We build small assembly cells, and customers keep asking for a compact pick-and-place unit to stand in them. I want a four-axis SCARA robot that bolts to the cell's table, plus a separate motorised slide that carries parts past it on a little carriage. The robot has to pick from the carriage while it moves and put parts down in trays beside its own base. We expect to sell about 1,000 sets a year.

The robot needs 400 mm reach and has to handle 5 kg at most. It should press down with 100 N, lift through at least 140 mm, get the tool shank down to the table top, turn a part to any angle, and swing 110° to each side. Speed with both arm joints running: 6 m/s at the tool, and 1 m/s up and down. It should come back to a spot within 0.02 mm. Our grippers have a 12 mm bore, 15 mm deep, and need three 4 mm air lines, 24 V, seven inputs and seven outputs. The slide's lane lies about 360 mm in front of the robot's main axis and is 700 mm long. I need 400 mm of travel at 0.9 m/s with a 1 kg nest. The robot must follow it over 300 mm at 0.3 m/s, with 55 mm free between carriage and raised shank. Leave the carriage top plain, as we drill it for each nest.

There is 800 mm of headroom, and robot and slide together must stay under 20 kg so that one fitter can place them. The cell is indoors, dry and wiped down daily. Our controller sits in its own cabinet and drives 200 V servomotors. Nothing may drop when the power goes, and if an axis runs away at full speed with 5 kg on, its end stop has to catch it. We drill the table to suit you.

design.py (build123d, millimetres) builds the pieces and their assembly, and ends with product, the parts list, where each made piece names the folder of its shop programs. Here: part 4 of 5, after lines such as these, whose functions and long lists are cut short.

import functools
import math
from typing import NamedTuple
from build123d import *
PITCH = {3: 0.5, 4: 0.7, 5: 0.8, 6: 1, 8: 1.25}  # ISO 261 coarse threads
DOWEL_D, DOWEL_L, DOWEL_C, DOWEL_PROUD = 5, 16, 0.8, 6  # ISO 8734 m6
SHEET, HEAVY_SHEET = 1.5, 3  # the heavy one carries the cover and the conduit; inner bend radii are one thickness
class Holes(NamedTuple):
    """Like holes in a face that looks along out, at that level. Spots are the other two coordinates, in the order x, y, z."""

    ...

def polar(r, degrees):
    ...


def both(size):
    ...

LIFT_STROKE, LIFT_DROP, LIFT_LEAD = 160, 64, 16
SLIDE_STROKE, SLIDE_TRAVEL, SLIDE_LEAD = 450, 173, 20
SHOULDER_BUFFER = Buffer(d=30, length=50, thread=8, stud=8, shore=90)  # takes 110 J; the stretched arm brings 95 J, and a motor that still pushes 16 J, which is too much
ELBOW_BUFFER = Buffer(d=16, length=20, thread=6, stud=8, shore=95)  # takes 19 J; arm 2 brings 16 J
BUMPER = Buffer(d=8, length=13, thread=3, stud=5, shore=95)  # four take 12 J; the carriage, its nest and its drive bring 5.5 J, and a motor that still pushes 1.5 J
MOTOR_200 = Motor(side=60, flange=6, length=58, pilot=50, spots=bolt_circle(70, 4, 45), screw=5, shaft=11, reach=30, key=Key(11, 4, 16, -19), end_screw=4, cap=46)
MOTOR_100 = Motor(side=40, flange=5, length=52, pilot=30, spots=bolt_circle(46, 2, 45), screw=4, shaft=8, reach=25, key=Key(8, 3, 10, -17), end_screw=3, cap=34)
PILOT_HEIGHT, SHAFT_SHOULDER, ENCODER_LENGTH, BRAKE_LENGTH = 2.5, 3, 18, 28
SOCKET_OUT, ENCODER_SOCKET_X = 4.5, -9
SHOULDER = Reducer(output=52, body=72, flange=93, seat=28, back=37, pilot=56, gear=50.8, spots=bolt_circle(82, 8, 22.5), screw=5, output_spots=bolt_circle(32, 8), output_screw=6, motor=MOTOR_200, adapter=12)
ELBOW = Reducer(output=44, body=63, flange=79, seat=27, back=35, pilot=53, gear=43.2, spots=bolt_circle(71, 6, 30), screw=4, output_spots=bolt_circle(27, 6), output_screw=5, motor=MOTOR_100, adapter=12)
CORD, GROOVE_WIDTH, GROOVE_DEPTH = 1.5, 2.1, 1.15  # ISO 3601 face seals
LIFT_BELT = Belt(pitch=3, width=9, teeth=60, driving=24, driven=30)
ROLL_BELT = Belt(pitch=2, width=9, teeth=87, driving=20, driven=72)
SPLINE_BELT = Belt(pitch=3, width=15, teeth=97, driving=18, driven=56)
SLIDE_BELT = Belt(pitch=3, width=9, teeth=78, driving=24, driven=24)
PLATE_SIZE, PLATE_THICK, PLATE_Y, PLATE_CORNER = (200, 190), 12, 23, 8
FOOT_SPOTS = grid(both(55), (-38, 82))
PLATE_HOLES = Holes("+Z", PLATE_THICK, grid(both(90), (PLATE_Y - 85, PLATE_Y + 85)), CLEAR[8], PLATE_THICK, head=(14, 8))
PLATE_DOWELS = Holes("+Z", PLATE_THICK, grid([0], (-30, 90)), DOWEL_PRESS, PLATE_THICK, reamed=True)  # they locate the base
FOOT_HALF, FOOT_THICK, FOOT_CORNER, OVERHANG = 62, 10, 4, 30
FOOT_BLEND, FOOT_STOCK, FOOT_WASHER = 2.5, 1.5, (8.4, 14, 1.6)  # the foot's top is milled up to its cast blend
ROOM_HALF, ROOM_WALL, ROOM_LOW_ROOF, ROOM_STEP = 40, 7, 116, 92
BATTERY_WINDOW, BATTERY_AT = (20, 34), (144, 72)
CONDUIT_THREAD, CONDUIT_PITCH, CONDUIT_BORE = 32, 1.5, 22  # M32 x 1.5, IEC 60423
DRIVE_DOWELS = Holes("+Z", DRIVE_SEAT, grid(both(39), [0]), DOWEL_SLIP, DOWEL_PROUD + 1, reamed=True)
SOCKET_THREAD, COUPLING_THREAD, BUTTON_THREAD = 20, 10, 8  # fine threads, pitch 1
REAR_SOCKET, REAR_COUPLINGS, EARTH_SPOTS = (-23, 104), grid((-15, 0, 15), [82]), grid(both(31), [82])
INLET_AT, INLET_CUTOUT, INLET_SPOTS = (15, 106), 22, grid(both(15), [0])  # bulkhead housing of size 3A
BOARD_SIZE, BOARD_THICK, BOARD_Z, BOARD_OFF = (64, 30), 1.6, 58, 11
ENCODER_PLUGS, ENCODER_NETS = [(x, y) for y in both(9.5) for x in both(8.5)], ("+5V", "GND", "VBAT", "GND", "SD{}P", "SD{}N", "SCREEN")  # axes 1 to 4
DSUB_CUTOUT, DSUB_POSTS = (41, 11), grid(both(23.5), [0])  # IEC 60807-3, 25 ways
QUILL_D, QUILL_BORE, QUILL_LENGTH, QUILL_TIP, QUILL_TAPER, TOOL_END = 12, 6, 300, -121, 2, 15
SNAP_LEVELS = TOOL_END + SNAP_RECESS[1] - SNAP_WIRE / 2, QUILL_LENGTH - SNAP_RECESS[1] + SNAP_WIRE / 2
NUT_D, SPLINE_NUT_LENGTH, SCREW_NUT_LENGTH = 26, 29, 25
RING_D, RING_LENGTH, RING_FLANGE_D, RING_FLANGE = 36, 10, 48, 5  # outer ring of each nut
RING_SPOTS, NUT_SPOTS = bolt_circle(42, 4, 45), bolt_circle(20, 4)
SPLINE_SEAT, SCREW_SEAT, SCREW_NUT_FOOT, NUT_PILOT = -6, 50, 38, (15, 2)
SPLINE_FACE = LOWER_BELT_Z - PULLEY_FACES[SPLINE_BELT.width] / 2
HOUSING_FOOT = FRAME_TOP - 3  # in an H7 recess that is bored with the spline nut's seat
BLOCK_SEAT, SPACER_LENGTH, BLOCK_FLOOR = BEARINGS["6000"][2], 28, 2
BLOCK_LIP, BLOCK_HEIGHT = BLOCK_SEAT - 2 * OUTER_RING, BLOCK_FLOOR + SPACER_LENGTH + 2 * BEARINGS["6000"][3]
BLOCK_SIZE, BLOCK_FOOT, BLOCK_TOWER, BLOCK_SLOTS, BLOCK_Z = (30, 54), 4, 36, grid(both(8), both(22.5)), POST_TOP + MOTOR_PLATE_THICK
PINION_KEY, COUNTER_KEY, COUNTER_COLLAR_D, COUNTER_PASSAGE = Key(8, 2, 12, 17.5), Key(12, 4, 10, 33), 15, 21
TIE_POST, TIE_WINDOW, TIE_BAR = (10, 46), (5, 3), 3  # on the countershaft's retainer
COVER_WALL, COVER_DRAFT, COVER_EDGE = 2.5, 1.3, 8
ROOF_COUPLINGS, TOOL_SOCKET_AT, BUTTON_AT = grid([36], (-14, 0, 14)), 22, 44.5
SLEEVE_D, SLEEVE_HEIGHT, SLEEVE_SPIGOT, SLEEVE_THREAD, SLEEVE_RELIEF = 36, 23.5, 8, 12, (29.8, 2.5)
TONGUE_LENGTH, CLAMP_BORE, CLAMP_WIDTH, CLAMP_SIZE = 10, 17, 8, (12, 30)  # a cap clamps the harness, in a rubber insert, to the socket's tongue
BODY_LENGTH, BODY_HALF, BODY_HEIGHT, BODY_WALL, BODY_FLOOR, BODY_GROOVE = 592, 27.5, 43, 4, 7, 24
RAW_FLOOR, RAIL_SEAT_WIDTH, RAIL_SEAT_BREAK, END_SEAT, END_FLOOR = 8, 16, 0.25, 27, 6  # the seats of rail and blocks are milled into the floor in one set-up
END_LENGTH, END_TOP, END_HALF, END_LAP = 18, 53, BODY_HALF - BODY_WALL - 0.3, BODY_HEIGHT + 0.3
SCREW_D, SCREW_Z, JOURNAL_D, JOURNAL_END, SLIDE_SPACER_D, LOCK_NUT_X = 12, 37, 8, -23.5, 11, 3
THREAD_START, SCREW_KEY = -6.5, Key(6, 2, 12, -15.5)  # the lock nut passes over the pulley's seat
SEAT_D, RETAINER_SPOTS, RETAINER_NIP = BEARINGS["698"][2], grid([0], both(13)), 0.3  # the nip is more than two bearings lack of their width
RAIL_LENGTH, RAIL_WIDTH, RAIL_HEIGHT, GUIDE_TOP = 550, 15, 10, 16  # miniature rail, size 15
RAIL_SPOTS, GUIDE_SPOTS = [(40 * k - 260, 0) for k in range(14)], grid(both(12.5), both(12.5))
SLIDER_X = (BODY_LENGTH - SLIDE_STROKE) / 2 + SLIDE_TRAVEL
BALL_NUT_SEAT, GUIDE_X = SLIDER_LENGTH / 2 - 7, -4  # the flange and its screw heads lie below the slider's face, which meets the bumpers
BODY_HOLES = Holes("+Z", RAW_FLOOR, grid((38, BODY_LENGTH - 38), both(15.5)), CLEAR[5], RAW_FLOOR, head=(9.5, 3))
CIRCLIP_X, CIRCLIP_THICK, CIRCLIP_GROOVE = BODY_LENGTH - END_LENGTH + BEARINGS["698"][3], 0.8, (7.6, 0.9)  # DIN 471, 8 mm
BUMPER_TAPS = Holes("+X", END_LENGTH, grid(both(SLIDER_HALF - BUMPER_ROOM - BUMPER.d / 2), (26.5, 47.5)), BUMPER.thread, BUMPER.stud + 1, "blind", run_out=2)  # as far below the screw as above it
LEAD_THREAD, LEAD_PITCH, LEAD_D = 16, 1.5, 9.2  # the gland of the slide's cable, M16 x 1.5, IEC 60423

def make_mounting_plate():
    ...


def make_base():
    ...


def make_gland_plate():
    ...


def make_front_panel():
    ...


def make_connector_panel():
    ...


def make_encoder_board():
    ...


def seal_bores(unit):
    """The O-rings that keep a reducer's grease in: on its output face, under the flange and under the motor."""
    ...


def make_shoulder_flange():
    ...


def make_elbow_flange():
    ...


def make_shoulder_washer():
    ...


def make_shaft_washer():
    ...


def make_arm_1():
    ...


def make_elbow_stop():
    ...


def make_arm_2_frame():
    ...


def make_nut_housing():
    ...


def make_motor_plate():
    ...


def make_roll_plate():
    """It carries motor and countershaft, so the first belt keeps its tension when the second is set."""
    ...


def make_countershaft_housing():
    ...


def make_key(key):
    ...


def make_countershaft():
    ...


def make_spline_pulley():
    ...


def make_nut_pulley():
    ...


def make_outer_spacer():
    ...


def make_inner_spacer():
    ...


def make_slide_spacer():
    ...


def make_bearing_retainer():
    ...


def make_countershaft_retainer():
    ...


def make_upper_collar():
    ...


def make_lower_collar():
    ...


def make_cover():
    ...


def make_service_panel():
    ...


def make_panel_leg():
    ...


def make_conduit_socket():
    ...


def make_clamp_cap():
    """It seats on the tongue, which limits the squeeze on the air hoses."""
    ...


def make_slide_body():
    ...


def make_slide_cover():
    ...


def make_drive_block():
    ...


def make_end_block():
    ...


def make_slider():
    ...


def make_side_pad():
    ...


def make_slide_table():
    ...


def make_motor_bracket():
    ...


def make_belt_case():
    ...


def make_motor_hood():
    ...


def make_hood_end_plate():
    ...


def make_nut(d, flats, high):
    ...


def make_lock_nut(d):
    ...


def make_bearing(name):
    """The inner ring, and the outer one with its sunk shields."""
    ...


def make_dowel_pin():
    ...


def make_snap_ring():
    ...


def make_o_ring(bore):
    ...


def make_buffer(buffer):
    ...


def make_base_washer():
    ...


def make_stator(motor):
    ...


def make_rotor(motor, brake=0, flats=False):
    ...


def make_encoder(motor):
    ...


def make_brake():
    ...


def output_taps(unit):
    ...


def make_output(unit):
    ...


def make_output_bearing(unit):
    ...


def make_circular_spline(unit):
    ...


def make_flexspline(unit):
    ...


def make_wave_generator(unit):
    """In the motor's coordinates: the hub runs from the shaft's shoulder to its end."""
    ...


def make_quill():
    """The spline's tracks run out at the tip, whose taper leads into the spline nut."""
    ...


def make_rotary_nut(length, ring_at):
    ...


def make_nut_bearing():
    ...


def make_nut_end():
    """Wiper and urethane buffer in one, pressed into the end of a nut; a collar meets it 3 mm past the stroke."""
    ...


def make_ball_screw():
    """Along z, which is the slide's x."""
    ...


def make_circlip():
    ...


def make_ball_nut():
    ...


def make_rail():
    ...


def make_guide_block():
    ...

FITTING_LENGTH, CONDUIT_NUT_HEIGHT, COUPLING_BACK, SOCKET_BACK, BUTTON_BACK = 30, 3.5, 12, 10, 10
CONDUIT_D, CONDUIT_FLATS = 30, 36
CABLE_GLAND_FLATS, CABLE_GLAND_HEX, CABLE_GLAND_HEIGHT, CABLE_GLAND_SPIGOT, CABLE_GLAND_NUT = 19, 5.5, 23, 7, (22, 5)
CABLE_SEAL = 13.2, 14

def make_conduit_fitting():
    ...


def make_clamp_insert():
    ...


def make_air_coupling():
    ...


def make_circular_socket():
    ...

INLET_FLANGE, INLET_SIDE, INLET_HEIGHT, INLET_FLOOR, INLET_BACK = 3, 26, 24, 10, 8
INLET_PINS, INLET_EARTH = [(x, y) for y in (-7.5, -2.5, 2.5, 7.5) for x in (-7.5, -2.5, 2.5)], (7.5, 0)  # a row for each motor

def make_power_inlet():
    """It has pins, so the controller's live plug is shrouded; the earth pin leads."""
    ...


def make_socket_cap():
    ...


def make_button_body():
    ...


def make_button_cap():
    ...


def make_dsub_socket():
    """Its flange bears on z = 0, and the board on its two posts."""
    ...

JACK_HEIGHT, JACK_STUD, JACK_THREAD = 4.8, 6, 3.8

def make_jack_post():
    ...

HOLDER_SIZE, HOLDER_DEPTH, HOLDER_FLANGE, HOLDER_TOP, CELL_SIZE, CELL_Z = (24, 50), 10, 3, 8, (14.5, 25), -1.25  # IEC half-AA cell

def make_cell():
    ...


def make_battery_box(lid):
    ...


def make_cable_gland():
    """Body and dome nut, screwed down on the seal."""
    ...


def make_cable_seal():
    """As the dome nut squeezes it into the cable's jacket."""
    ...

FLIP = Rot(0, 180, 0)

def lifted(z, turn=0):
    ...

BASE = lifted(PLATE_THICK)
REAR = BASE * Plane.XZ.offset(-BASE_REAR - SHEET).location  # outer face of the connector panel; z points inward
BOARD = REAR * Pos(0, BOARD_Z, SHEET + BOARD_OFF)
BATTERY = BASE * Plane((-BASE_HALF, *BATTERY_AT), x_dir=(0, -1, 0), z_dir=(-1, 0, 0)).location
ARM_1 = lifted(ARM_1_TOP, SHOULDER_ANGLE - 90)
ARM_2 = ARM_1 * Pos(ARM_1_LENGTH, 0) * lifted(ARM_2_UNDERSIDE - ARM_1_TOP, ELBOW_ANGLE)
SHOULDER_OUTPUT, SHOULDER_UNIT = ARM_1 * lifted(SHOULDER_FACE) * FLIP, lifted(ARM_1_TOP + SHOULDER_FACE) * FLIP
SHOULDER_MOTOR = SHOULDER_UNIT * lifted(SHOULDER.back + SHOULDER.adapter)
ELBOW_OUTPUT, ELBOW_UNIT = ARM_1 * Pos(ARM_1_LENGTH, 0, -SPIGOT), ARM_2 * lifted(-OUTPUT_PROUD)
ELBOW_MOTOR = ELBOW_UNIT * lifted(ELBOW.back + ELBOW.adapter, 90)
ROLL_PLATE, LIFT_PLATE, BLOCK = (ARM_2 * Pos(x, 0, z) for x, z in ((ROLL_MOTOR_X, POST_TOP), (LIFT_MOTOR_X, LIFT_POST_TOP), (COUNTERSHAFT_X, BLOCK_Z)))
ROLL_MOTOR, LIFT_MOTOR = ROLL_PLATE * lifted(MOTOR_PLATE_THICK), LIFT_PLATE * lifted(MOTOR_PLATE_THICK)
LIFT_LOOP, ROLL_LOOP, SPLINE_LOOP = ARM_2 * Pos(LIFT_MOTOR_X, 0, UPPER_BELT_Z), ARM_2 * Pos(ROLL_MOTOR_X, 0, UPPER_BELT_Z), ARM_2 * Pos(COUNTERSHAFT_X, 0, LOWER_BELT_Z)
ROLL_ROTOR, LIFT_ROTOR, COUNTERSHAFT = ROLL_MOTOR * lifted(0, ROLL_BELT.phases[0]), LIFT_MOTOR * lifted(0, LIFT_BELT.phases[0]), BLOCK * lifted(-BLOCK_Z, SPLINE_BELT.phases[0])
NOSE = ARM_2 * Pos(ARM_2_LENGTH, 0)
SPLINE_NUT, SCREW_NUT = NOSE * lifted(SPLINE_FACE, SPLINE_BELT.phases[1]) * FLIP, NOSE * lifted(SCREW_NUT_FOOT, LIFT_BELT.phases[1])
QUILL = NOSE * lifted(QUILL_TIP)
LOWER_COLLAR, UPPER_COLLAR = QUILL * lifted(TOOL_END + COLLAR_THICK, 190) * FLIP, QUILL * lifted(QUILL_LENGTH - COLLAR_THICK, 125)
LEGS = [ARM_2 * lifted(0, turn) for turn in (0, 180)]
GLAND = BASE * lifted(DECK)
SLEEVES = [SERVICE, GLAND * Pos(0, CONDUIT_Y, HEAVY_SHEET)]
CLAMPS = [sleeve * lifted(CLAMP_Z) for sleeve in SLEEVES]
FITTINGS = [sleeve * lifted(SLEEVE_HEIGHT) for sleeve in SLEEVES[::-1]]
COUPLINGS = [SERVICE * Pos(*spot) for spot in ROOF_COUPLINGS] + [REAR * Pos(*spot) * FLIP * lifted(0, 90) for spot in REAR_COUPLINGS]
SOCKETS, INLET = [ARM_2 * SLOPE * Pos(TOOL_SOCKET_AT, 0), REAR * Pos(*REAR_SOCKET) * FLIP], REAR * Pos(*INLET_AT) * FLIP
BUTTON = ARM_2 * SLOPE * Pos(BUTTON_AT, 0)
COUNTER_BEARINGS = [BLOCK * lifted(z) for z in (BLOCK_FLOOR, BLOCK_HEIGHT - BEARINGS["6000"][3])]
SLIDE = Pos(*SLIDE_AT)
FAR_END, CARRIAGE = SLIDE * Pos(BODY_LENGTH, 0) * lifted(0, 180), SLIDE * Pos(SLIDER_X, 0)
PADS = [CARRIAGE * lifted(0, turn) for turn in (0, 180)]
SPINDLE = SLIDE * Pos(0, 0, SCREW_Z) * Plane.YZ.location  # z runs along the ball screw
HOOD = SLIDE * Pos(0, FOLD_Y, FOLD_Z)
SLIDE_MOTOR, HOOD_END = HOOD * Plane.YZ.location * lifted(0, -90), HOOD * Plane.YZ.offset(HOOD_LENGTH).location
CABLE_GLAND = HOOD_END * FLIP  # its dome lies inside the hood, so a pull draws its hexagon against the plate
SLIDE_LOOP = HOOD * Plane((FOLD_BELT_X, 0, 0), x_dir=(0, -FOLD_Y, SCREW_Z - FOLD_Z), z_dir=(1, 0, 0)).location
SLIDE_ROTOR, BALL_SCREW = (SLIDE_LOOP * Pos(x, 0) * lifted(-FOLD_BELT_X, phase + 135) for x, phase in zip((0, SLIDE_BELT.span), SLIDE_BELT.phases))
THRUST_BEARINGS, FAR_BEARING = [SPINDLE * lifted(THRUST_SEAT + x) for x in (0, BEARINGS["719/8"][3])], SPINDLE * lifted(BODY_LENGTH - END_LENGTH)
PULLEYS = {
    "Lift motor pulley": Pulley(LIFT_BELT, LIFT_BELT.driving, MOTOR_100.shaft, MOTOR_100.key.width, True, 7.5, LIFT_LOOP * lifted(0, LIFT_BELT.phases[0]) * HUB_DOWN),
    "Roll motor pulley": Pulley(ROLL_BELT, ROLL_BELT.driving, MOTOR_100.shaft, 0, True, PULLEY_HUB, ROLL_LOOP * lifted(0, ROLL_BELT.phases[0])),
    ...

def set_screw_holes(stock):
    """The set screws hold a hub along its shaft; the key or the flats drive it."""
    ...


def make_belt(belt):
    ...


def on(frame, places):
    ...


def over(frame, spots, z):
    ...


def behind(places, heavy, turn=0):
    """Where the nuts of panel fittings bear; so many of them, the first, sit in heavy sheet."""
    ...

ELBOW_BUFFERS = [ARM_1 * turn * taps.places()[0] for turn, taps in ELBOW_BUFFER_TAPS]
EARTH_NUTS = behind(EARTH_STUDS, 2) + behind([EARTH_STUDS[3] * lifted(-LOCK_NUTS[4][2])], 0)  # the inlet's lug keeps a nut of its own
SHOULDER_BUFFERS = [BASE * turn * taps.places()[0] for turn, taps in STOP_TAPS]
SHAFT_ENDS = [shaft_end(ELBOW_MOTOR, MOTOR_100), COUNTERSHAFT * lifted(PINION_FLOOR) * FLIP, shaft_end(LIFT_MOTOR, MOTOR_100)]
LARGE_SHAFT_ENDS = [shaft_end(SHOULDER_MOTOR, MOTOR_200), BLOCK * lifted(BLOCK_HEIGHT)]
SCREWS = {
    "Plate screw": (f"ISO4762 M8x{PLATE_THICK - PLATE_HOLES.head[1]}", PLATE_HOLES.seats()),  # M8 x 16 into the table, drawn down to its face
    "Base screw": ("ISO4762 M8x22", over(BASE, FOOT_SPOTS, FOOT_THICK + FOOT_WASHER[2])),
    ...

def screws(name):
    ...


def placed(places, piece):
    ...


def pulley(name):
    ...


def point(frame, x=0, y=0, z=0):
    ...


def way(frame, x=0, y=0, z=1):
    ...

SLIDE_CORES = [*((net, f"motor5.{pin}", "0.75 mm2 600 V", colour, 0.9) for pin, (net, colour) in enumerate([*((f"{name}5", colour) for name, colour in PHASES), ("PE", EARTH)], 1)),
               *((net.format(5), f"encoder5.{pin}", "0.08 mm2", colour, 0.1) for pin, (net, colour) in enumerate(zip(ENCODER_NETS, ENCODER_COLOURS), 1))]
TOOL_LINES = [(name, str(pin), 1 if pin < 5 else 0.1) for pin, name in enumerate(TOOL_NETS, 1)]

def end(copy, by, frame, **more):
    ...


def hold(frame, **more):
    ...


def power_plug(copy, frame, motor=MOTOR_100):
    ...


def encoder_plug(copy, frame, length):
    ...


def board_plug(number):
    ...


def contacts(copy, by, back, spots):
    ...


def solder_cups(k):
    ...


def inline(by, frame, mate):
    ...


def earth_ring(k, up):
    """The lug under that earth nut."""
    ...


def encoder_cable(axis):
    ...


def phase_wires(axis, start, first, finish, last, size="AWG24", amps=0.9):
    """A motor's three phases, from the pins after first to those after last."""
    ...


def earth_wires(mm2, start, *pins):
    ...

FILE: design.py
def on_floor(x, y, d):
    """A bundle of diameter d is taped to the base's floor through the front opening."""
    return hold(BASE * Pos(x, y, ROOM_WALL + d / 2 + 0.2) * Rot(90, 0, 0), by="tape", on="Base-1") | AT_PANEL


def in_arm(x, y, z):
    return point(ARM_2, x, y, z)


THREADED = {"fitted_in_place": True}  # the crimped contacts pass the conduit or the end plate, then the housing goes on
AT_GLAND, AT_PANEL = {"after": "@gland"}, {"after": "@rear panel"}
GRIP = lifted(FITTING_LENGTH - 10)
POST = BLOCK * Pos(0, BLOCK_TOWER / 2 - 3, BLOCK_HEIGHT + TIE_POST[1] - TIE_BAR / 2) * Rot(0, 85, 0)
TOOL_PAIR, POWER_PAIR = (BASE * Pos(x, 54, 49) * Rot(-45, 0, 0) for x in both(13))
LOOP_TOP = [(a + b) / 2 for a, b in zip(point(FITTINGS[0])[:2], point(FITTINGS[1]))] + [620]
# The slide's stiff cable isn't bent by hand; it lies free, in the curve that it was laid in
SLIDE_CABLE_WAY = [[-135, -270, 30], [-111, -233, 28], [-100, -187, 25], [-85, -108, 28], [-73, -20, 30], [-66, 53, 38], [-59, 108, 38], [-43, 136, 25], [-15, 165, 10]]

HARNESSES = [
    {"name": "Arm", "after": "@roof panel",
     "ends": {"power": inline("Micro-Fit 2x5", POWER_PAIR, "Power.arm") | THREADED | AT_PANEL, "signals": inline("Micro-Fit 2x10", TOOL_PAIR, "Tool lines.arm") | THREADED | AT_PANEL,
              "tool": solder_cups(1), "earth": earth_ring(1, 1), "bond": earth_ring(2, 1), "stud": earth_ring(3, -1), "splice": hold(ARM_2 * Pos(-24, -20, 122), by="splice", body="arm 2"),
              "motor2": power_plug("Servo motor-1", ELBOW_MOTOR), "motor3": power_plug("Lift motor-1", LIFT_MOTOR), "motor4": power_plug("Roll motor-1", ROLL_MOTOR),
              "encoder2": encoder_plug("Servo encoder-1", ELBOW_MOTOR, MOTOR_100.length), "encoder4": encoder_plug("Roll encoder-1", ROLL_MOTOR, MOTOR_100.length) | {"exit": way(ARM_2, -1, 0, 0)},
              "encoder3": encoder_plug("Lift encoder-1", LIFT_MOTOR, MOTOR_100.length + BRAKE_LENGTH) | {"exit": way(ARM_2, *polar(1, 140), 0)},
              "brake": end("Lift brake-1", "Micro-Fit 2x1", LIFT_MOTOR * Pos(0, -MOTOR_100.side / 2 - SOCKET_OUT, MOTOR_100.length + BRAKE_LENGTH / 2)),
              "button": end("Brake button-1", "solder", BUTTON * lifted(-BUTTON_BACK) * FLIP, pitch=4),
              **{f"board{number}": board_plug(number) | THREADED for number in (2, 3, 4, 7)},
              **{f"air{k}": end(f"Air coupling-{k}", "fitting", place * lifted(-COUPLING_BACK) * FLIP) for k, place in enumerate(COUPLINGS, 1)}},
     "holds": {"foot": hold(FITTINGS[0] * GRIP, by="Conduit fitting-1") | AT_GLAND, "head": hold(FITTINGS[1] * GRIP * FLIP, by="Conduit fitting-2"),
               "deck": hold(CLAMPS[1], by="Clamp insert-2") | AT_GLAND, "roof": hold(CLAMPS[0] * FLIP, by="Clamp insert-1"),
               "base": hold(BASE * Pos(0, 102, 81) * Rot(-75, 0, 0)), "fore": hold(POST, tie="Countershaft retainer-1")},
     "runs": [{"via": ["foot", 826, point(FITTINGS[0], z=256), LOOP_TOP, "head"], "cover": f"conduit {CONDUIT_BORE}"},
              {"via": ["deck", 57.5, "foot"], "cover": "sleeve"}, {"via": ["head", 57.5, "roof"], "cover": "sleeve"}, ["base", 52, "deck"], ["power", 53, "base"], ["signals", 54, "base"],
              *([f"air{k}", 140, [x, 125, 76], [x / 2, 98, 58], [x / 3, 78, 72], "base"] for k, (x, _) in enumerate(REAR_COUPLINGS, 4)),
              *([f"board{axis}", 165, [ENCODER_PLUGS[axis - 1][0], 95, 46], [0, 60, 66], "base"] for axis in (2, 3, 4)),
              ["board7", 140, [-25, 110, 70], [-20, 78, 86], "base"], ["stud", 140, [-30, 115, 80], [-20, 82, 88], "base"],
              ["roof", 72, "motor2"], ["roof", 52, "encoder2"], ["splice", 85, in_arm(-28, 6, 142), "earth"], ["roof", 66, "bond"], ["roof", 60, "splice"], ["roof", 94, in_arm(24, 18, 130), "motor4"], ["roof", 75, "encoder4"],
              *(["roof", 72 if y else 67, in_arm(x / 2, y / 2, 145), f"air{k}"] for k, (x, y) in enumerate(ROOF_COUPLINGS, 1)),
              ["roof", 106, in_arm(32, -12, 133), "tool"], {"via": ["roof", 111, in_arm(32, 15, 134), "fore"], "cover": "ties"},
              ["fore", 70, in_arm(112, 24, 128), "motor3"], ["fore", 85, in_arm(101, -4, 134), in_arm(114, -24, 134), "brake"], ["fore", 34.5, "encoder3"], ["fore", 42, "button"]],
     "wires": [*(wire for axis in (2, 3, 4) for wire in phase_wires(axis, "power", 3 * axis - 6, f"motor{axis}", 0)),
               *earth_wires(1.5, "stud.1", "bond.1"), *earth_wires(0.75, "splice.1", "power.10", "earth.1", "motor2.4", "motor3.4", "motor4.4"),
               ["+24V", "board7.1", "button.1", "AWG26 flex orange", 0.3], ["BRAKE", "board7.2", "button.2", "AWG26 flex yellow", 0.3], ["BRAKE", "button.2", "brake.1", "AWG26 flex yellow", 0.3],
               ["0V", "board7.3", "brake.2", "AWG26 flex blue", 0.3]],
     "cables": [*(encoder_cable(axis) for axis in (2, 3, 4)), *({"kind": "PU hose 4x2.5", "d": 4, "from": f"air{k + 3}", "to": f"air{k}"} for k in (1, 2, 3)),
                {"kind": "18x0.08 screened robot cable", "d": 6, "from": "signals", "to": "tool", "cores": [[name, pin, pin, "grey", amps] for name, pin, amps in TOOL_LINES]}]},
    {"name": "Power", "after": "Encoder board-1",
     "ends": {"inlet": contacts("Power inlet-1", "ferrule", INLET * lifted(-INLET_BACK), [*INLET_PINS, INLET_EARTH]), "arm": inline("Micro-Fit 2x5", POWER_PAIR * FLIP, "Arm.power") | AT_PANEL,
              "motor1": power_plug("Shoulder motor-1", SHOULDER_MOTOR, MOTOR_200) | AT_PANEL, "earth": earth_ring(4, 1), "motors": earth_ring(5, -1),
              "splice": hold(BASE * Pos(30, 62, 96) * Rot(-90, 0, 0), by="splice")},
     "holds": {"fork": hold(BASE * Pos(28, 106, 90) * Rot(120, 0, 0)), "floor": on_floor(27, 48, 8.4)},
     "runs": [["inlet", 52, "fork"], ["fork", 48, "splice"], ["inlet", 44, "earth"], ["fork", 115, [33, 88, 80], [34, 130, 70], "motors"],
              ["fork", 108, "floor", 58, "arm"], ["fork", 150, [32, 55, 72], [24, 32, 52], [4, 34, 56], "motor1"]],
     "wires": [*phase_wires(1, "inlet", 0, "motor1", 0, "AWG22", 1.6), *(wire for axis in (2, 3, 4) for wire in phase_wires(axis, "inlet", 3 * axis - 3, "arm", 3 * axis - 6)),
               *earth_wires(1.5, "inlet.13", "earth.1"), *earth_wires(0.75, "splice.1", "motors.1", "motor1.4", "arm.10")]},
    {"name": "Tool lines", "after": "Encoder board-1",
     "ends": {"socket": solder_cups(2), "arm": inline("Micro-Fit 2x10", TOOL_PAIR * FLIP, "Arm.signals") | AT_PANEL},
     "holds": {"floor": on_floor(-27, 48, 4.1)},
     "runs": [{"via": ["socket", 150, [-30, 102, 74], "floor", 58, "arm"], "cover": "ties"}],
     "wires": [[name, f"socket.{pin}", f"arm.{pin}", "AWG28 flex grey", amps] for name, pin, amps in TOOL_LINES]},
    {"name": "Shoulder encoder", "after": "Encoder board-1",
     "ends": {"board1": board_plug(1), "encoder1": encoder_plug("Shoulder encoder-1", SHOULDER_MOTOR, MOTOR_200.length) | AT_PANEL},
     "holds": {"floor": on_floor(-5, 55, 3.5)},
     "runs": [["board1", 106, [-18, 104, 54], "floor", 80, "encoder1"]], "cables": [encoder_cable(1)]},
    {"name": "Backup cell", "after": "Battery holder-1",
     "ends": {"board": board_plug(6), "holder": end("Battery holder-1", "lead", BATTERY * Pos(BATTERY_WINDOW[0] / 2 - 1, -10, 1.5 - HOLDER_DEPTH) * Rot(0, 90, 0), pitch=3)},
     "runs": [["holder", 65, [-33, 112, 66], "board"]],
     "wires": [["CELL", "holder.1", "board.1", "AWG26 red", 0.01], ["GND", "holder.2", "board.2", "AWG26 black", 0.01]]},
    {"name": "Slide", "after": "@hood end",
     "ends": {"motor5": power_plug("Servo motor-2", SLIDE_MOTOR) | THREADED, "encoder5": encoder_plug("Servo encoder-2", SLIDE_MOTOR, MOTOR_100.length) | THREADED,
              "jacket": hold(CABLE_GLAND * lifted(38), by="strip"), "controller": {"by": "open", "at": [-5, 215, 6], "out": [0, -1, 0]}},
     "holds": {"gland": hold(CABLE_GLAND * lifted(CABLE_GLAND_HEX + CABLE_SEAL[1] / 2), by="Cable gland seal-1")},
     "runs": [["motor5", 62, "jacket"], {"via": ["encoder5", 44, "jacket"], "cover": "twisted"}, ["jacket", 25.5, "gland"], ["gland", 566, *SLIDE_CABLE_WAY, "controller"]],
     "wires": [[net, f"jacket.{k}", pin, f"{size} {colour}", amps] for k, (net, pin, size, colour, amps) in enumerate(SLIDE_CORES, 1)],
     "cables": [{"kind": "4x0.75 + 3x2x0.08 screened hybrid servo cable 600 V", "d": LEAD_D, "from": "controller", "to": "jacket",
                 "cores": [[net, str(k), str(k), f"{colour} {size}", amps] for k, (net, _, size, colour, amps) in enumerate(SLIDE_CORES, 1)]}]},
]


# ---------------------------------------------------------------- the product


def copies(name, *numbers):
    """Names of copies: those numbered, or all of a screw."""
    return [f"{name}-{k}" for k in numbers or range(1, len(SCREWS[name][1]) + 1)]


def firsts(*names):
    return [f"{name}-1" for name in names]


def put(names, come_from=(0, 0, 1), travel=40):
    return {"put": [names] if isinstance(names, str) else names, "from": list(come_from), "travel": travel}


def key_in(copy, shaft):
    return put(copy, way(shaft, 1, 0, 0), 8)


def driven_in(name, *numbers):
    """Steps that drive these screws in along their axes; those that point the same way share a step."""
    standard, places = SCREWS[name]
    steps = {}
    for k in numbers or range(1, len(places) + 1):
        steps.setdefault(tuple(way(places[k - 1])), []).append(f"{name}-{k}")
    return [put(names, axis, int(standard.split("x")[1]) + 10) for axis, names in steps.items()]


def made(name, material, finish, **more):
    return {name: {"folder": name.lower().replace(" ", "_"), "material": material, "finish": finish, **more}}


def bought(what, material, finish, grams, *threads, **more):
    return {"bought": what, "material": material, "finish": finish, "grams": grams, **({"threads": list(threads)} if threads else {}), **more}


def thread(male, d, pitch, start, end):
    return {"male": male, "d": d, "pitch": pitch, "from": [0, 0, start], "to": [0, 0, end]}


def tapped(*groups):
    return [{"male": False, "d": holes.d, "pitch": PITCH[holes.d], "from": point(place), "to": point(place, z=-holes.depth)} for holes in groups for place in holes.places()]


def motor_pieces(name, what, motor, grams):
    return {f"{name} motor": bought(what, "aluminium", "black paint", 0.72 * grams),
            f"{name} rotor": bought(what, "steel", "bright steel", 0.2 * grams, thread(False, motor.end_screw, PITCH[motor.end_screw], -motor.reach, 10 - motor.reach)),
            f"{name} encoder": bought(what, "PBT", "dark grey plastic", 0.08 * grams)}


def bought_key(key):
    return bought(f"parallel key DIN6885 A {key.width} x {key.width} x {key.length}", "steel C45", "bright steel", round(0.0074 * key.width**2 * key.length, 1))


def bought_buffer(buffer, grams):
    return bought(f"urethane stop buffer {buffer.d} x {buffer.length}, {buffer.shore} Shore A, with M{buffer.thread} stud", "polyurethane", "black plastic", grams,
                  thread(True, buffer.thread, PITCH[buffer.thread], 0, -buffer.stud))


def bought_pulley(stock):
    words = [f"timing pulley round-tooth {stock.belt.pitch} mm, {stock.teeth} teeth, bore {stock.bore}", stock.key and f"keyway {stock.key}", stock.flanged and "flanged", f"hub cut to {stock.hub}" if stock.hub else "counterbored"]
    return bought(", ".join(filter(None, words)), stock.metal, stock.metal, round({"aluminium": 0.1, "steel": 0.28}[stock.metal] * stock.belt.tip(stock.teeth) ** 2), *tapped(*set_screw_holes(stock)))


def reducer_pieces(name, what, unit, grams):
    return {f"{name} output ring": bought(what, "bearing steel", "bright steel", 0.2 * grams, *tapped(output_taps(unit))),
            f"{name} crossed roller bearing": bought(what, "bearing steel", "grey steel", 0.36 * grams),
            f"{name} circular spline": bought(what, "ductile iron", "blackened steel", 0.28 * grams),
            f"{name} flexspline": bought(what, "alloy steel", "bright steel", 0.05 * grams),
            f"{name} wave generator": bought(what, "bearing steel", "bright steel", 0.11 * grams),
            f"{name} key": bought_key(unit.motor.key),
            **{f"{name} {face} seal": {"bought": f"ORING {bore}x{CORD}"} for face, bore in zip(("output", "flange", "motor"), seal_bores(unit))}}


def hinge(name, parent, frame, **more):
    return {"name": name, "type": "hinge", "on": parent, "moves": name, "at": point(frame), "axis": way(frame), **more}


if __name__ == "__main__":
    SERVOS = [ELBOW_MOTOR, SLIDE_MOTOR]
    counter_inner, counter_outer = make_bearing("6000")
    thrust_inner, thrust_outer = make_bearing("719/8")
    slide_inner, slide_outer = make_bearing("698")
    assembly = Compound(children=[
        Location() * make_mounting_plate(),  # Mounting plate-1
        BASE * make_base(),  # Base-1
        *placed(PLATE_DOWELS.places(DOWEL_PROUD - DOWEL_L) + [place * FLIP for place in on(BASE, DRIVE_DOWELS.places(DOWEL_L - DOWEL_PROUD))], make_dowel_pin()),  # Dowel
        *placed(over(BASE, FOOT_SPOTS, FOOT_THICK), make_base_washer()),  # Base washer
        BASE * make_front_panel(),  # Front panel-1
        GLAND * make_gland_plate(),  # Gland plate-1
        REAR * make_connector_panel(),  # Connector panel-1
        BOARD * make_encoder_board(),  # Encoder board-1
        REAR * Pos(0, BOARD_Z, SHEET) * FLIP * make_dsub_socket(),  # Encoder socket-1
        *placed(over(REAR * Pos(0, BOARD_Z) * FLIP, DSUB_POSTS, 0), make_jack_post()),  # Jack post
        *placed(EARTH_NUTS, make_lock_nut(4)),  # Earth nut
        BATTERY * make_battery_box(False),  # Battery holder-1
        BATTERY * make_battery_box(True),  # Battery lid-1
        BATTERY * make_cell(),  # Backup cell-1
        *placed(SHOULDER_BUFFERS, make_buffer(SHOULDER_BUFFER)),  # Shoulder buffer
        ARM_1 * make_elbow_stop(),  # Elbow stop-1
        *placed(ELBOW_BUFFERS, make_buffer(ELBOW_BUFFER)),  # Buffer
        SHOULDER_UNIT * lifted(SHOULDER.back) * make_shoulder_flange(),  # Shoulder flange-1
        SHOULDER_MOTOR * make_stator(MOTOR_200),  # Shoulder motor-1
        SHOULDER_MOTOR * make_rotor(MOTOR_200),  # Shoulder rotor-1
        SHOULDER_MOTOR * lifted(MOTOR_200.length) * make_encoder(MOTOR_200),  # Shoulder encoder-1
        SHOULDER_MOTOR * MOTOR_200.key.place * make_key(MOTOR_200.key),  # Shoulder key-1
        SHOULDER_MOTOR * make_wave_generator(SHOULDER),  # Shoulder wave generator-1
        *placed(LARGE_SHAFT_ENDS, make_shoulder_washer()),  # Shoulder washer
        SHOULDER_UNIT * make_circular_spline(SHOULDER),  # Shoulder circular spline-1
        SHOULDER_UNIT * make_output_bearing(SHOULDER),  # Shoulder crossed roller bearing-1
        SHOULDER_OUTPUT * make_flexspline(SHOULDER),  # Shoulder flexspline-1
        SHOULDER_OUTPUT * make_output(SHOULDER),  # Shoulder output ring-1
        SHOULDER_OUTPUT * lifted(GROOVE_DEPTH / 2) * make_o_ring(seal_bores(SHOULDER)[0]),  # Shoulder output seal-1
        SHOULDER_UNIT * lifted(SHOULDER.back - GROOVE_DEPTH / 2) * make_o_ring(seal_bores(SHOULDER)[1]),  # Shoulder flange seal-1
        SHOULDER_MOTOR * lifted(-GROOVE_DEPTH / 2) * make_o_ring(seal_bores(SHOULDER)[2]),  # Shoulder motor seal-1
        ARM_1 * make_arm_1(),  # Arm 1-1
        ARM_2 * make_arm_2_frame(),  # Arm 2 frame-1
        ELBOW_UNIT * lifted(ELBOW.back) * make_elbow_flange(),  # Elbow flange-1
        *placed(SERVOS, make_stator(MOTOR_100)),  # Servo motor
        *placed([ELBOW_MOTOR, SLIDE_ROTOR], make_rotor(MOTOR_100)),  # Servo rotor
        *placed([motor * lifted(MOTOR_100.length) for motor in SERVOS], make_encoder(MOTOR_100)),  # Servo encoder
        ELBOW_MOTOR * MOTOR_100.key.place * make_key(MOTOR_100.key),  # Elbow key-1
        ELBOW_MOTOR * make_wave_generator(ELBOW),  # Elbow wave generator-1

        *placed(SHAFT_ENDS, make_shaft_washer()),  # Shaft washer
        ELBOW_UNIT * make_circular_spline(ELBOW),  # Elbow circular spline-1
        ELBOW_UNIT * make_output_bearing(ELBOW),  # Elbow crossed roller bearing-1
        ELBOW_OUTPUT * make_flexspline(ELBOW),  # Elbow flexspline-1
        ELBOW_OUTPUT * make_output(ELBOW),  # Elbow output ring-1
        ELBOW_OUTPUT * lifted(GROOVE_DEPTH / 2) * make_o_ring(seal_bores(ELBOW)[0]),  # Elbow output seal-1
        ELBOW_UNIT * lifted(ELBOW.back - GROOVE_DEPTH / 2) * make_o_ring(seal_bores(ELBOW)[1]),  # Elbow flange seal-1
        ELBOW_MOTOR * lifted(-GROOVE_DEPTH / 2) * make_o_ring(seal_bores(ELBOW)[2]),  # Elbow motor seal-1
        ROLL_PLATE * make_roll_plate(),  # Roll plate-1
        ROLL_MOTOR * make_stator(MOTOR_100),  # Roll motor-1
        ROLL_ROTOR * make_rotor(MOTOR_100, flats=True),  # Roll rotor-1
        ROLL_MOTOR * lifted(MOTOR_100.length) * make_encoder(MOTOR_100),  # Roll encoder-1
        LIFT_PLATE * make_motor_plate(),  # Motor plate-1
        LIFT_MOTOR * make_stator(MOTOR_100),  # Lift motor-1
        LIFT_ROTOR * make_rotor(MOTOR_100, BRAKE_LENGTH),  # Lift rotor-1
        LIFT_MOTOR * lifted(MOTOR_100.length) * make_brake(),  # Lift brake-1
        LIFT_MOTOR * lifted(MOTOR_100.length + BRAKE_LENGTH) * make_encoder(MOTOR_100),  # Lift encoder-1
        pulley("Lift motor pulley"),  # Lift motor pulley-1
        pulley("Roll motor pulley"),  # Roll motor pulley-1
        pulley("Countershaft pulley"),  # Countershaft pulley-1
        pulley("Pinion"),  # Pinion-1
        *placed([rotor * MOTOR_100.key.place for rotor in (LIFT_ROTOR, SLIDE_ROTOR)], make_key(MOTOR_100.key)),  # Motor key
        COUNTERSHAFT * COUNTER_KEY.place * make_key(COUNTER_KEY),  # Countershaft key-1
        *placed([COUNTERSHAFT * PINION_KEY.place, BALL_SCREW * SCREW_KEY.place], make_key(PINION_KEY)),  # Small key
        LIFT_LOOP * make_belt(LIFT_BELT),  # Lift belt-1
        ROLL_LOOP * make_belt(ROLL_BELT),  # Roll belt-1
        SPLINE_LOOP * make_belt(SPLINE_BELT),  # Spline belt-1
        BLOCK * make_countershaft_housing(),  # Countershaft housing-1
        COUNTERSHAFT * make_countershaft(),  # Countershaft-1
        *placed(COUNTER_BEARINGS, counter_inner),  # Countershaft bearing inner
        *placed(COUNTER_BEARINGS, counter_outer),  # Countershaft bearing outer
        COUNTER_BEARINGS[1] * lifted(-SPACER_LENGTH) * make_inner_spacer(),  # Inner spacer-1
        COUNTER_BEARINGS[1] * lifted(-SPACER_LENGTH) * make_outer_spacer(),  # Outer spacer-1
        BLOCK * lifted(BLOCK_HEIGHT) * make_countershaft_retainer(),  # Countershaft retainer-1
        NOSE * lifted(HOUSING_FOOT) * make_nut_housing(),  # Nut housing-1
        *placed([NOSE * lifted(SPLINE_SEAT), NOSE * lifted(SCREW_SEAT)], make_nut_bearing()),  # Nut bearing
        SPLINE_NUT * make_rotary_nut(SPLINE_NUT_LENGTH, SPLINE_FACE - SPLINE_SEAT + (RING_LENGTH - RING_FLANGE) / 2),  # Spline nut-1
        SCREW_NUT * make_rotary_nut(SCREW_NUT_LENGTH, SCREW_SEAT - SCREW_NUT_FOOT - (RING_LENGTH - RING_FLANGE) / 2),  # Screw nut-1
        *placed([SPLINE_NUT * lifted(SPLINE_NUT_LENGTH), SCREW_NUT * lifted(SCREW_NUT_LENGTH)], make_nut_end()),  # Nut end
        SPLINE_NUT * FLIP * make_spline_pulley(),  # Spline pulley-1
        SCREW_NUT * FLIP * make_nut_pulley(),  # Nut pulley-1
        QUILL * make_quill(),  # Quill-1
        LOWER_COLLAR * make_lower_collar(),  # Lower collar-1
        UPPER_COLLAR * make_upper_collar(),  # Upper collar-1
        *placed([QUILL * lifted(z) for z in SNAP_LEVELS], make_snap_ring()),  # Snap ring
        *placed(LEGS, make_panel_leg()),  # Panel leg
        ARM_2 * make_service_panel(),  # Service panel-1
        *placed(SLEEVES, make_conduit_socket()),  # Conduit socket
        *placed(behind(SLEEVES, 2), make_nut(CONDUIT_THREAD, CONDUIT_FLATS, CONDUIT_NUT_HEIGHT)),  # Conduit nut
        *placed(SLEEVES, make_clamp_cap()),  # Clamp cap
        *placed(CLAMPS, make_clamp_insert()),  # Clamp insert
        *placed(FITTINGS, make_conduit_fitting()),  # Conduit fitting
        *placed(COUPLINGS, make_air_coupling()),  # Air coupling
        *placed(behind(COUPLINGS, len(ROOF_COUPLINGS)), make_nut(COUPLING_THREAD, 12, 2.5)),  # Coupling nut
        *placed(SOCKETS, make_circular_socket()),  # Circular socket
        INLET * make_power_inlet(),  # Power inlet-1
        *placed(behind(over(INLET, INLET_SPOTS, 0), 0), make_lock_nut(3)),  # Inlet nut
        *placed(behind(SOCKETS, 1, 90), make_nut(SOCKET_THREAD, 24, 3)),  # Socket nut
        SOCKETS[0] * make_socket_cap(),  # Socket cap-1
        BUTTON * make_button_body(),  # Brake button-1
        BUTTON * make_button_cap(),  # Brake button cap-1
        BUTTON * lifted(-HEAVY_SHEET) * FLIP * make_nut(BUTTON_THREAD, 10, 2),  # Button nut-1
        ARM_2 * make_cover(),  # Cover-1
        SLIDE * make_slide_body(),  # Slide body-1
        SLIDE * lifted(END_TOP) * make_slide_cover(),  # Slide cover-1
        SLIDE * make_drive_block(),  # Drive block-1
        FAR_END * make_end_block(),  # End block-1
        *placed(on(SLIDE, BUMPER_TAPS.places()) + on(FAR_END, BUMPER_TAPS.places()), make_buffer(BUMPER)),  # Bumper
        SLIDE * Pos(BODY_LENGTH / 2, 0, BODY_FLOOR) * make_rail(),  # Rail-1
        CARRIAGE * Pos(GUIDE_X, 0, BODY_FLOOR) * make_guide_block(),  # Guide block-1
        BALL_SCREW * make_ball_screw(),  # Ball screw-1
        SPINDLE * lifted(SLIDER_X + BALL_NUT_SEAT) * make_ball_nut(),  # Ball nut-1
        *placed(THRUST_BEARINGS, thrust_inner),  # Thrust bearing inner
        *placed(THRUST_BEARINGS, thrust_outer),  # Thrust bearing outer
        SPINDLE * lifted(END_LENGTH + RETAINER_NIP, 90) * make_bearing_retainer(),  # Bearing retainer-1
        FAR_BEARING * slide_inner,  # Slide bearing inner-1
        FAR_BEARING * slide_outer,  # Slide bearing outer-1
        SPINDLE * lifted(CIRCLIP_X) * make_circlip(),  # Circlip-1
        SPINDLE * lifted(LOCK_NUT_X) * make_slide_spacer(),  # Slide spacer-1
        SPINDLE * lifted(LOCK_NUT_X) * FLIP * make_lock_nut(JOURNAL_D),  # Lock nut-1
        CARRIAGE * make_slider(),  # Slider-1
        *placed(PADS, make_side_pad()),  # Side pad
        CARRIAGE * make_slide_table(),  # Slide table-1
        SLIDE * make_motor_bracket(),  # Motor bracket-1
        pulley("Slide motor pulley"),  # Slide motor pulley-1
        pulley("Slide screw pulley"),  # Slide screw pulley-1
        SLIDE_LOOP * make_belt(SLIDE_BELT),  # Slide belt-1
        SLIDE * make_belt_case(),  # Belt case-1
        *placed([HOOD, HOOD * Rot(180, 0, 0)], make_motor_hood()),  # Motor hood
        HOOD_END * make_hood_end_plate(),  # Hood end plate-1
        CABLE_GLAND * make_cable_gland(),  # Cable gland-1
        CABLE_GLAND * lifted(CABLE_GLAND_HEX) * make_cable_seal(),  # Cable gland seal-1
        CABLE_GLAND * lifted(-SHEET) * FLIP * make_nut(LEAD_THREAD, *CABLE_GLAND_NUT),  # Cable gland nut-1
        *screws("Plate screw"),  # Plate screw
        *screws("Base screw"),  # Base screw
        *screws("Front panel screw"),  # Front panel screw
        *screws("Wing screw"),  # Wing screw
        *screws("Connector panel screw"),  # Connector panel screw
        *screws("Earth screw"),  # Earth screw
        *screws("Main earth screw"),  # Main earth screw
        *screws("Inlet screw"),  # Inlet screw
        *screws("Gland plate screw"),  # Gland plate screw
        *screws("Board screw"),  # Board screw
        *screws("Battery holder screw"),  # Battery holder screw
        *screws("Battery lid screw"),  # Battery lid screw
        *screws("Shoulder motor screw"),  # Shoulder motor screw
        *screws("Shoulder end screw"),  # Shoulder end screw
        *screws("Shoulder reducer screw"),  # Shoulder reducer screw
        *screws("Shoulder output screw"),  # Shoulder output screw
        *screws("Stop screw"),  # Stop screw
        *screws("Elbow output screw"),  # Elbow output screw
        *screws("Elbow reducer screw"),  # Elbow reducer screw
        *screws("Elbow motor screw"),  # Elbow motor screw
        *screws("End screw"),  # End screw
        *screws("Motor screw"),  # Motor screw
        *screws("Tensioning screw"),  # Tensioning screw
        *screws("Housing screw"),  # Housing screw
        *screws("Retainer screw"),  # Retainer screw
        *screws("Nut bearing screw"),  # Nut bearing screw
        *screws("Nut housing screw"),  # Nut housing screw
        *screws("Spline pulley screw"),  # Spline pulley screw
        *screws("Nut pulley screw"),  # Nut pulley screw
        *screws("Collar screw"),  # Collar screw
        *screws("Leg screw"),  # Leg screw
        *screws("Service panel screw"),  # Service panel screw
        *screws("Clamp screw"),  # Clamp screw
        *screws("Cover screw"),  # Cover screw
        *screws("Slide foot screw"),  # Slide foot screw
        *screws("Rail screw"),  # Rail screw
        *screws("Block screw"),  # Block screw
        *screws("Slider screw"),  # Slider screw
        *screws("Ball nut screw"),  # Ball nut screw
        *screws("Pad screw"),  # Pad screw
        *screws("Table screw"),  # Table screw
        *screws("Slide cover screw"),  # Slide cover screw
        *screws("Bracket screw"),  # Bracket screw
        *screws("Hood screw"),  # Hood screw
        *screws("End plate screw"),  # End plate screw
        *screws("Belt case screw"),  # Belt case screw
        *screws("Set screw"),  # Set screw
    ])

    ALUMINIUM, CAST, EXTRUDED = "aluminium 6061-T6", "aluminium A356", "aluminium 6063-T6"
    PLATED, STRUCTURAL, TURNED = "steel DC01", "mild steel S235", "free-cutting steel 11SMnPb30"
    GREY = "#6e6e70 paint"
    SPLINE_UNIT = f"ball screw spline {QUILL_D} x {LIFT_LEAD}, hollow, {QUILL_LENGTH} long, with rotary screw nut, and match-marked rotary spline nut with caged balls"
    SCREW_UNIT = f"ball screw and nut {SCREW_D} x {SLIDE_LEAD}, ends machined, 3.4 kN"
    RAIL_UNIT = f"profile rail and carriage miniature 15, long, {RAIL_LENGTH} long, 6.37 kN"
    THRUST_UNIT = "angular contact ball bearing 719/8, 8 x 19 x 6, sealed, one of a face-to-face pair ground for preload"
    SERVO_MOTOR = "AC servo motor 200 V 100 W, 0.32 N m, 6000 rpm, with absolute encoder and shaft seal"
    BRAKE_MOTOR = "AC servo motor 200 V 100 W, 0.32 N m, 6000 rpm, with absolute encoder and spring-applied brake 24 V 0.32 N m"
    BUTTON_UNIT, HOLDER_UNIT = "panel push button M8, momentary, 24 V 1 A", "panel battery holder for a half-AA cell, with lid and leads"
    GLAND_UNIT = f"nylon cable gland M{LEAD_THREAD} x {LEAD_PITCH} without sealing ring on its thread, for round cable of 5 to 10 mm"
    BELTS = {"Lift belt": LIFT_BELT, "Roll belt": ROLL_BELT, "Spline belt": SPLINE_BELT, "Slide belt": SLIDE_BELT}
    ABOVE, BELOW, LEFT, RIGHT, NEAR, BEHIND = (0, 0, 1), (0, 0, -1), (-1, 0, 0), (1, 0, 0), (0, -1, 0), (0, 1, 0)
    SLOPE_UP, SLOPE_DOWN = way(BUTTON), way(BUTTON * FLIP)

    def servo(k):
        return [f"Servo {part}-{k}" for part in ("motor", "rotor", "encoder")]

    def bearing(name, k):
        return [f"{name} bearing {ring}-{k}" for ring in ("inner", "outer")]

    def gear_unit(name):
        return [f"{name} {part}-1" for part in ("circular spline", "crossed roller bearing", "flexspline", "output ring")]

    def clamped(k):
        side = way(SLEEVES[k - 1], -1, 0, 0)
        return [put(f"Clamp insert-{k}", side, 30), put(f"Clamp cap-{k}", side, 30), *driven_in("Clamp screw", 2 * k - 1, 2 * k)]

    product = {
        "name": "SCARA robot, 400 mm reach, with linear axis",
        "yearly": 1000,
        "pieces": {
            **made("Mounting plate", ALUMINIUM, "aluminium"),
            **made("Base", CAST, "#8c8c8a paint"),
            **made("Front panel", PLATED, "zinc steel"),
            **made("Connector panel", PLATED, "zinc steel"),
            **made("Gland plate", STRUCTURAL, "zinc steel"),
            **made("Encoder board", "FR4", "green plastic"),
            **made("Shoulder flange", ALUMINIUM, "aluminium"),
            **made("Shoulder washer", TURNED, "blackened steel"),
            **made("Arm 1", CAST, GREY),
            **made("Elbow stop", ALUMINIUM, "aluminium"),
            **made("Arm 2 frame", CAST, GREY),
            **made("Elbow flange", ALUMINIUM, "aluminium"),
            **made("Shaft washer", TURNED, "blackened steel"),
            **made("Motor plate", STRUCTURAL, "zinc steel"),
            **made("Roll plate", STRUCTURAL, "zinc steel"),
            **made("Countershaft housing", ALUMINIUM, "aluminium"),
            **made("Countershaft", "steel C45", "blackened steel"),
            **made("Inner spacer", TURNED, "blackened steel"),
            **made("Outer spacer", TURNED, "blackened steel"),
            **made("Countershaft retainer", PLATED, "zinc steel"),
            **made("Bearing retainer", STRUCTURAL, "zinc steel"),
            **made("Nut housing", ALUMINIUM, "aluminium"),
            **made("Spline pulley", ALUMINIUM, "aluminium"),
            **made("Nut pulley", ALUMINIUM, "aluminium"),
            **made("Lower collar", "stainless steel 303", "stainless steel"),
            **made("Upper collar", "stainless steel 303", "stainless steel"),
            **made("Panel leg", STRUCTURAL, "zinc steel"),
            **made("Service panel", STRUCTURAL, "#38383a paint"),
            **made("Conduit socket", ALUMINIUM, "aluminium", threads=[thread(True, CONDUIT_THREAD, CONDUIT_PITCH, -SLEEVE_RELIEF[1], -SLEEVE_SPIGOT)]),
            **made("Clamp cap", ALUMINIUM, "aluminium"),
            **made("Cover", "ABS", "#ece6dc plastic"),
            **made("Slide body", EXTRUDED, "aluminium"),
            **made("Slide cover", EXTRUDED, "aluminium"),
            **made("Drive block", ALUMINIUM, "aluminium"),
            **made("End block", ALUMINIUM, GREY),
            **made("Slide spacer", TURNED, "blackened steel"),
            **made("Slider", ALUMINIUM, "aluminium"),
            **made("Side pad", ALUMINIUM, "aluminium"),
            **made("Slide table", ALUMINIUM, "aluminium"),
            **made("Motor bracket", ALUMINIUM, "aluminium"),
            **made("Belt case", ALUMINIUM, "aluminium"),
            **made("Motor hood", EXTRUDED, "aluminium"),
            **made("Hood end plate", PLATED, "zinc steel"),
            **motor_pieces("Shoulder", "AC servo motor 200 V 200 W, 0.64 N m, 6000 rpm, with absolute encoder and shaft seal", MOTOR_200, 950),
            **motor_pieces("Servo", SERVO_MOTOR, MOTOR_100, 500),
            # With the power off, 5 kg on the quill puts 0.012 N m on the roll motor, which only its seal and cogging resist; it must get a brake.
            **motor_pieces("Roll", f"{SERVO_MOTOR}, two flats on the shaft, breakaway torque 0.02 N m or more", MOTOR_100, 500),
            **motor_pieces("Lift", BRAKE_MOTOR, MOTOR_100, 500),
            "Lift brake": bought(BRAKE_MOTOR, "steel", "zinc steel", 200),
            **reducer_pieces("Shoulder", "strain wave reducer, unit 20 with crossed roller bearing, 50 to 1, 25 N m", SHOULDER, 980),
            **reducer_pieces("Elbow", "strain wave reducer, unit 17 with crossed roller bearing, 50 to 1, 16 N m", ELBOW, 680),
            **{name: bought_pulley(stock) for name, stock in PULLEYS.items()},
            **{name: bought(f"timing belt round-tooth {belt.pitch} mm, {belt.width} wide, endless, {belt.teeth * belt.pitch} long", "rubber", "black rubber", round(belt.teeth * belt.pitch * belt.width / 460), flexible=True)
               for name, belt in BELTS.items()},
            "Quill": bought(SPLINE_UNIT, "bearing steel", "grey steel", 195),
            "Spline nut": bought(SPLINE_UNIT, "bearing steel", "bright steel", 85, *tapped(Holes("-Z", 0, NUT_SPOTS, 3, 9))),
            "Screw nut": bought(SPLINE_UNIT, "bearing steel", "bright steel", 85, *tapped(Holes("-Z", 0, NUT_SPOTS, 3, 9))),
            "Nut bearing": bought(SPLINE_UNIT, "bearing steel", "bright steel", 85),
            "Nut end": bought(SPLINE_UNIT, "polyurethane", "black plastic", 3),
            "Ball screw": bought(SCREW_UNIT, "bearing steel", "bright steel", 505, thread(True, JOURNAL_D, 1, THREAD_START, LOCK_NUT_X + 2)),
            "Ball nut": bought(SCREW_UNIT, "bearing steel", "grey steel", 65),
            "Rail": bought(RAIL_UNIT, "bearing steel", "ground steel", 583),
            "Guide block": bought(RAIL_UNIT, "bearing steel", "ground steel", 92, *tapped(Holes("+Z", GUIDE_TOP, GUIDE_SPOTS, 3, 4.5))),
            "Countershaft bearing inner": {"bought": "BEARING 6000"},
            "Countershaft bearing outer": {"bought": "BEARING 6000"},
            "Thrust bearing inner": bought(THRUST_UNIT, "bearing steel", "bright steel", 2.5),
            "Thrust bearing outer": bought(THRUST_UNIT, "bearing steel", "bright steel", 5),
            "Slide bearing inner": {"bought": "BEARING 698"},
            "Slide bearing outer": {"bought": "BEARING 698"},
            "Lock nut": {"bought": "ISO10511 M8x1"},
            "Circlip": bought("shaft circlip DIN 471 8 x 0.8, groove 7.6 x 0.9", "spring steel", "blackened steel", 0.2, flexible=True),
            "Snap ring": bought("round wire snap ring DIN 7993 A12, on a shaft 12, wire 1", "spring steel", "blackened steel", 0.2, flexible=True),
            "Dowel": bought(f"hardened dowel pin {DOWEL_D} m6 x {DOWEL_L}, steel, ISO 8734", "hardened steel, 60 HRC", "ground steel", 2.47),
            "Motor key": bought_key(MOTOR_100.key),
            "Countershaft key": bought_key(COUNTER_KEY),
            "Small key": bought_key(PINION_KEY),
            "Earth nut": {"bought": "ISO10511 M4"},
            "Inlet nut": {"bought": "ISO10511 M3"},
            "Base washer": bought("hardened washer for a cap screw M8, {} x {} x {}".format(*FOOT_WASHER), "steel", "zinc steel", 1.2),
            "Shoulder buffer": bought_buffer(SHOULDER_BUFFER, 54),
            "Buffer": bought_buffer(ELBOW_BUFFER, 8),
            "Bumper": bought_buffer(BUMPER, 1.5),
            "Clamp insert": bought(f"flanged rubber insert for a cable clamp, slit, bore 14, 18 x {CLAMP_WIDTH}", "rubber", "black rubber", 1.5),
            "Conduit fitting": bought(f"conduit fitting M{CONDUIT_THREAD} x {CONDUIT_PITCH}, straight, swivelling, for flexible conduit of {CONDUIT_BORE} mm bore", "PA6", "black plastic", 20,
                                      thread(True, CONDUIT_THREAD, CONDUIT_PITCH, 0, -9)),
            "Conduit nut": bought(f"hex lock nut M{CONDUIT_THREAD}x{CONDUIT_PITCH}, {CONDUIT_FLATS} across flats, {CONDUIT_NUT_HEIGHT} high", "brass", "nickel", 10, thread(False, CONDUIT_THREAD, CONDUIT_PITCH, 0, CONDUIT_NUT_HEIGHT)),
            "Air coupling": bought("push-in bulkhead union M10 x 1 for 4 mm tube, 10 bar", "brass", "nickel", 14, thread(True, COUPLING_THREAD, 1, 0, -10)),
            "Coupling nut": bought("hex lock nut M10x1, 12 across flats, 2.5 high", "brass", "nickel", 1, thread(False, COUPLING_THREAD, 1, 0, 2.5)),
            "Circular socket": bought("circular panel connector M20 x 1, female, 19 solder contacts, 250 V 5 A", "zinc", "black paint", 40, thread(True, SOCKET_THREAD, 1, 0, -7)),
            "Power inlet": bought("heavy-duty panel connector size 3A, male, 12 crimp contacts and leading earth, 400 V 10 A", "zinc", "grey paint", 45),
            "Socket nut": bought("hex lock nut M20x1, 24 across flats, 3 high", "brass", "nickel", 5, thread(False, SOCKET_THREAD, 1, 0, 3)),
            "Socket cap": bought("push-on dust cap for a 23 mm connector", "TPE", "#b8323c plastic", 5),
            "Brake button": bought(BUTTON_UNIT, "PA6", "black plastic", 3, thread(True, BUTTON_THREAD, 1, 0, -7)),
            "Brake button cap": bought(BUTTON_UNIT, "ABS", "#f02830 plastic", 0.4),
            "Button nut": bought("hex lock nut M8x1, 10 across flats, 2 high", "brass", "nickel", 0.6, thread(False, BUTTON_THREAD, 1, 0, 2)),
            "Encoder socket": bought("D-sub socket, 25 ways, straight, for boards, with M3 posts", "PBT", "nickel", 14, *tapped(Holes("+Z", 0, DSUB_POSTS, 3, BOARD_OFF))),
            "Jack post": bought("D-sub female screw lock M3, 5 across flats", "brass", "nickel", 1, thread(True, 3, PITCH[3], 0, -JACK_STUD), thread(False, 3, PITCH[3], JACK_HEIGHT, JACK_HEIGHT - JACK_THREAD)),
            "Battery holder": bought(HOLDER_UNIT, "PA6", "black plastic", 6),
            "Battery lid": bought(HOLDER_UNIT, "PA6", "black plastic", 6),
            "Backup cell": bought("primary cell ER14250, half-AA, 3.6 V 1.2 Ah", "steel", "#6a4aa0 plastic", 10),
            "Cable gland": bought(GLAND_UNIT, "PA6", "black plastic", 5.4, thread(True, LEAD_THREAD, LEAD_PITCH, 0, -CABLE_GLAND_SPIGOT)),
            "Cable gland seal": bought(GLAND_UNIT, "rubber", "black rubber", 1),
            "Cable gland nut": bought("hex lock nut M{}x{}, {} across flats, {} high".format(LEAD_THREAD, LEAD_PITCH, *CABLE_GLAND_NUT), "PA6", "black plastic", 1.3, thread(False, LEAD_THREAD, LEAD_PITCH, 0, CABLE_GLAND_NUT[1])),
            **{name: {"bought": standard, "finish": "zinc steel"} for name, (standard, _) in SCREWS.items()},
            "Plate screw": bought("socket cap screw M8, to suit the table, drawn down to the table's face", "steel", "zinc steel", 9, thread(True, 8, PITCH[8], 0, PLATE_HOLES.head[1] - PLATE_THICK), hosted=True),
            "Slide foot screw": bought("socket cap screw M5, to suit the table, drawn down to the table's face", "steel", "zinc steel", 3, thread(True, 5, PITCH[5], 0, BODY_HOLES.head[1] - RAW_FLOOR), hosted=True),
            "Cover screw": bought(f"low head shoulder screw 4 x {COVER_WALL}, M3 with nylon patch, head 8", "steel", "zinc steel", 1, thread(True, 3, PITCH[3], 0, -4)),
        },
        "bodies": {
            "base": firsts("Mounting plate", "Base", "Slide body"),
            "shoulder rotor": firsts("Shoulder rotor", "Shoulder key", "Shoulder wave generator", "Shoulder washer", "Shoulder end screw"),
            "arm 1": [*firsts("Arm 1", "Elbow stop"), *copies("Buffer", 1, 2), *copies("Stop screw"), *copies("Shoulder output screw"), *copies("Elbow output screw"),
                      *(f"{joint} {part}-1" for joint in ("Shoulder", "Elbow") for part in ("flexspline", "output ring", "output seal"))],
            "arm 2": [*firsts("Arm 2 frame", "Elbow flange", "Elbow circular spline", "Elbow crossed roller bearing", "Elbow flange seal", "Elbow motor seal", "Servo motor", "Servo encoder",
                              "Roll plate", "Roll motor", "Roll encoder", "Motor plate", "Lift motor", "Lift brake", "Lift encoder", "Lift belt", "Roll belt", "Spline belt",
                              "Countershaft housing", "Outer spacer", "Countershaft retainer", "Nut housing", "Service panel", "Conduit socket", "Conduit nut", "Circular socket", "Socket nut", "Socket cap",
                              "Brake button", "Brake button cap", "Button nut", "Clamp cap", "Clamp insert", "Cover"), "Conduit fitting-2",
                      *(copy for name in ("Countershaft bearing outer", "Nut bearing", "Panel leg", "Retainer screw", "Earth screw", "Earth nut", "Clamp screw") for copy in copies(name, 1, 2)),
                      *copies("Air coupling", 1, 2, 3), *copies("Coupling nut", 1, 2, 3), *copies("Motor screw", 1, 2, 3, 4),
                      *(copy for name in ("Elbow reducer", "Elbow motor", "Tensioning", "Housing", "Nut bearing", "Nut housing", "Leg", "Service panel", "Cover") for copy in copies(f"{name} screw"))],
            "elbow rotor": firsts("Servo rotor", "Elbow key", "Elbow wave generator", "Shaft washer", "End screw"),
            "spline nut": [*firsts("Spline nut", "Nut end", "Spline pulley"), *copies("Spline pulley screw")],
            "quill": [*firsts("Quill", "Lower collar", "Upper collar"), *copies("Collar screw"), *copies("Snap ring", 1, 2)],
            "screw nut": [*firsts("Screw nut", "Nut pulley"), "Nut end-2", *copies("Nut pulley screw")],
            "lift rotor": [*firsts("Lift rotor", "Lift motor pulley", "Motor key"), "Shaft washer-3", "End screw-3", *copies("Set screw", 1, 2)],
            "roll rotor": [*firsts("Roll rotor", "Roll motor pulley"), *copies("Set screw", 3, 4)],
            "countershaft": [*firsts("Countershaft", "Countershaft pulley", "Countershaft key", "Pinion", "Small key", "Inner spacer"), "Shaft washer-2", "End screw-2", "Shoulder washer-2", "Shoulder end screw-2",
                             *copies("Countershaft bearing inner", 1, 2), *copies("Set screw", 5, 6)],
            "carriage": [*firsts("Slider", "Guide block", "Ball nut", "Slide table"), *copies("Side pad", 1, 2), *(copy for name in ("Slider", "Ball nut", "Pad", "Table") for copy in copies(f"{name} screw"))],
            "slide rotor": ["Servo rotor-2", "Slide motor pulley-1", "Motor key-2", *copies("Set screw", 7, 8)],
            "slide screw": [*firsts("Ball screw", "Slide spacer", "Lock nut", "Circlip", "Slide screw pulley", "Slide bearing inner"), "Small key-2", *copies("Thrust bearing inner", 1, 2), *copies("Set screw", 9, 10)],
        },
        "joins": [["Lower collar-1", "Quill-1", "clamp"], ["Upper collar-1", "Quill-1", "clamp"], ["Socket cap-1", "Circular socket-1", "press"],
                  ["Nut end-1", "Spline nut-1", "press"], ["Nut end-2", "Screw nut-1", "press"], ["Encoder socket-1", "Encoder board-1", "solder"],
                  *([f"Dowel-{k}", "Mounting plate-1" if k < 3 else "Shoulder flange-1", "press"] for k in (1, 2, 3, 4))],
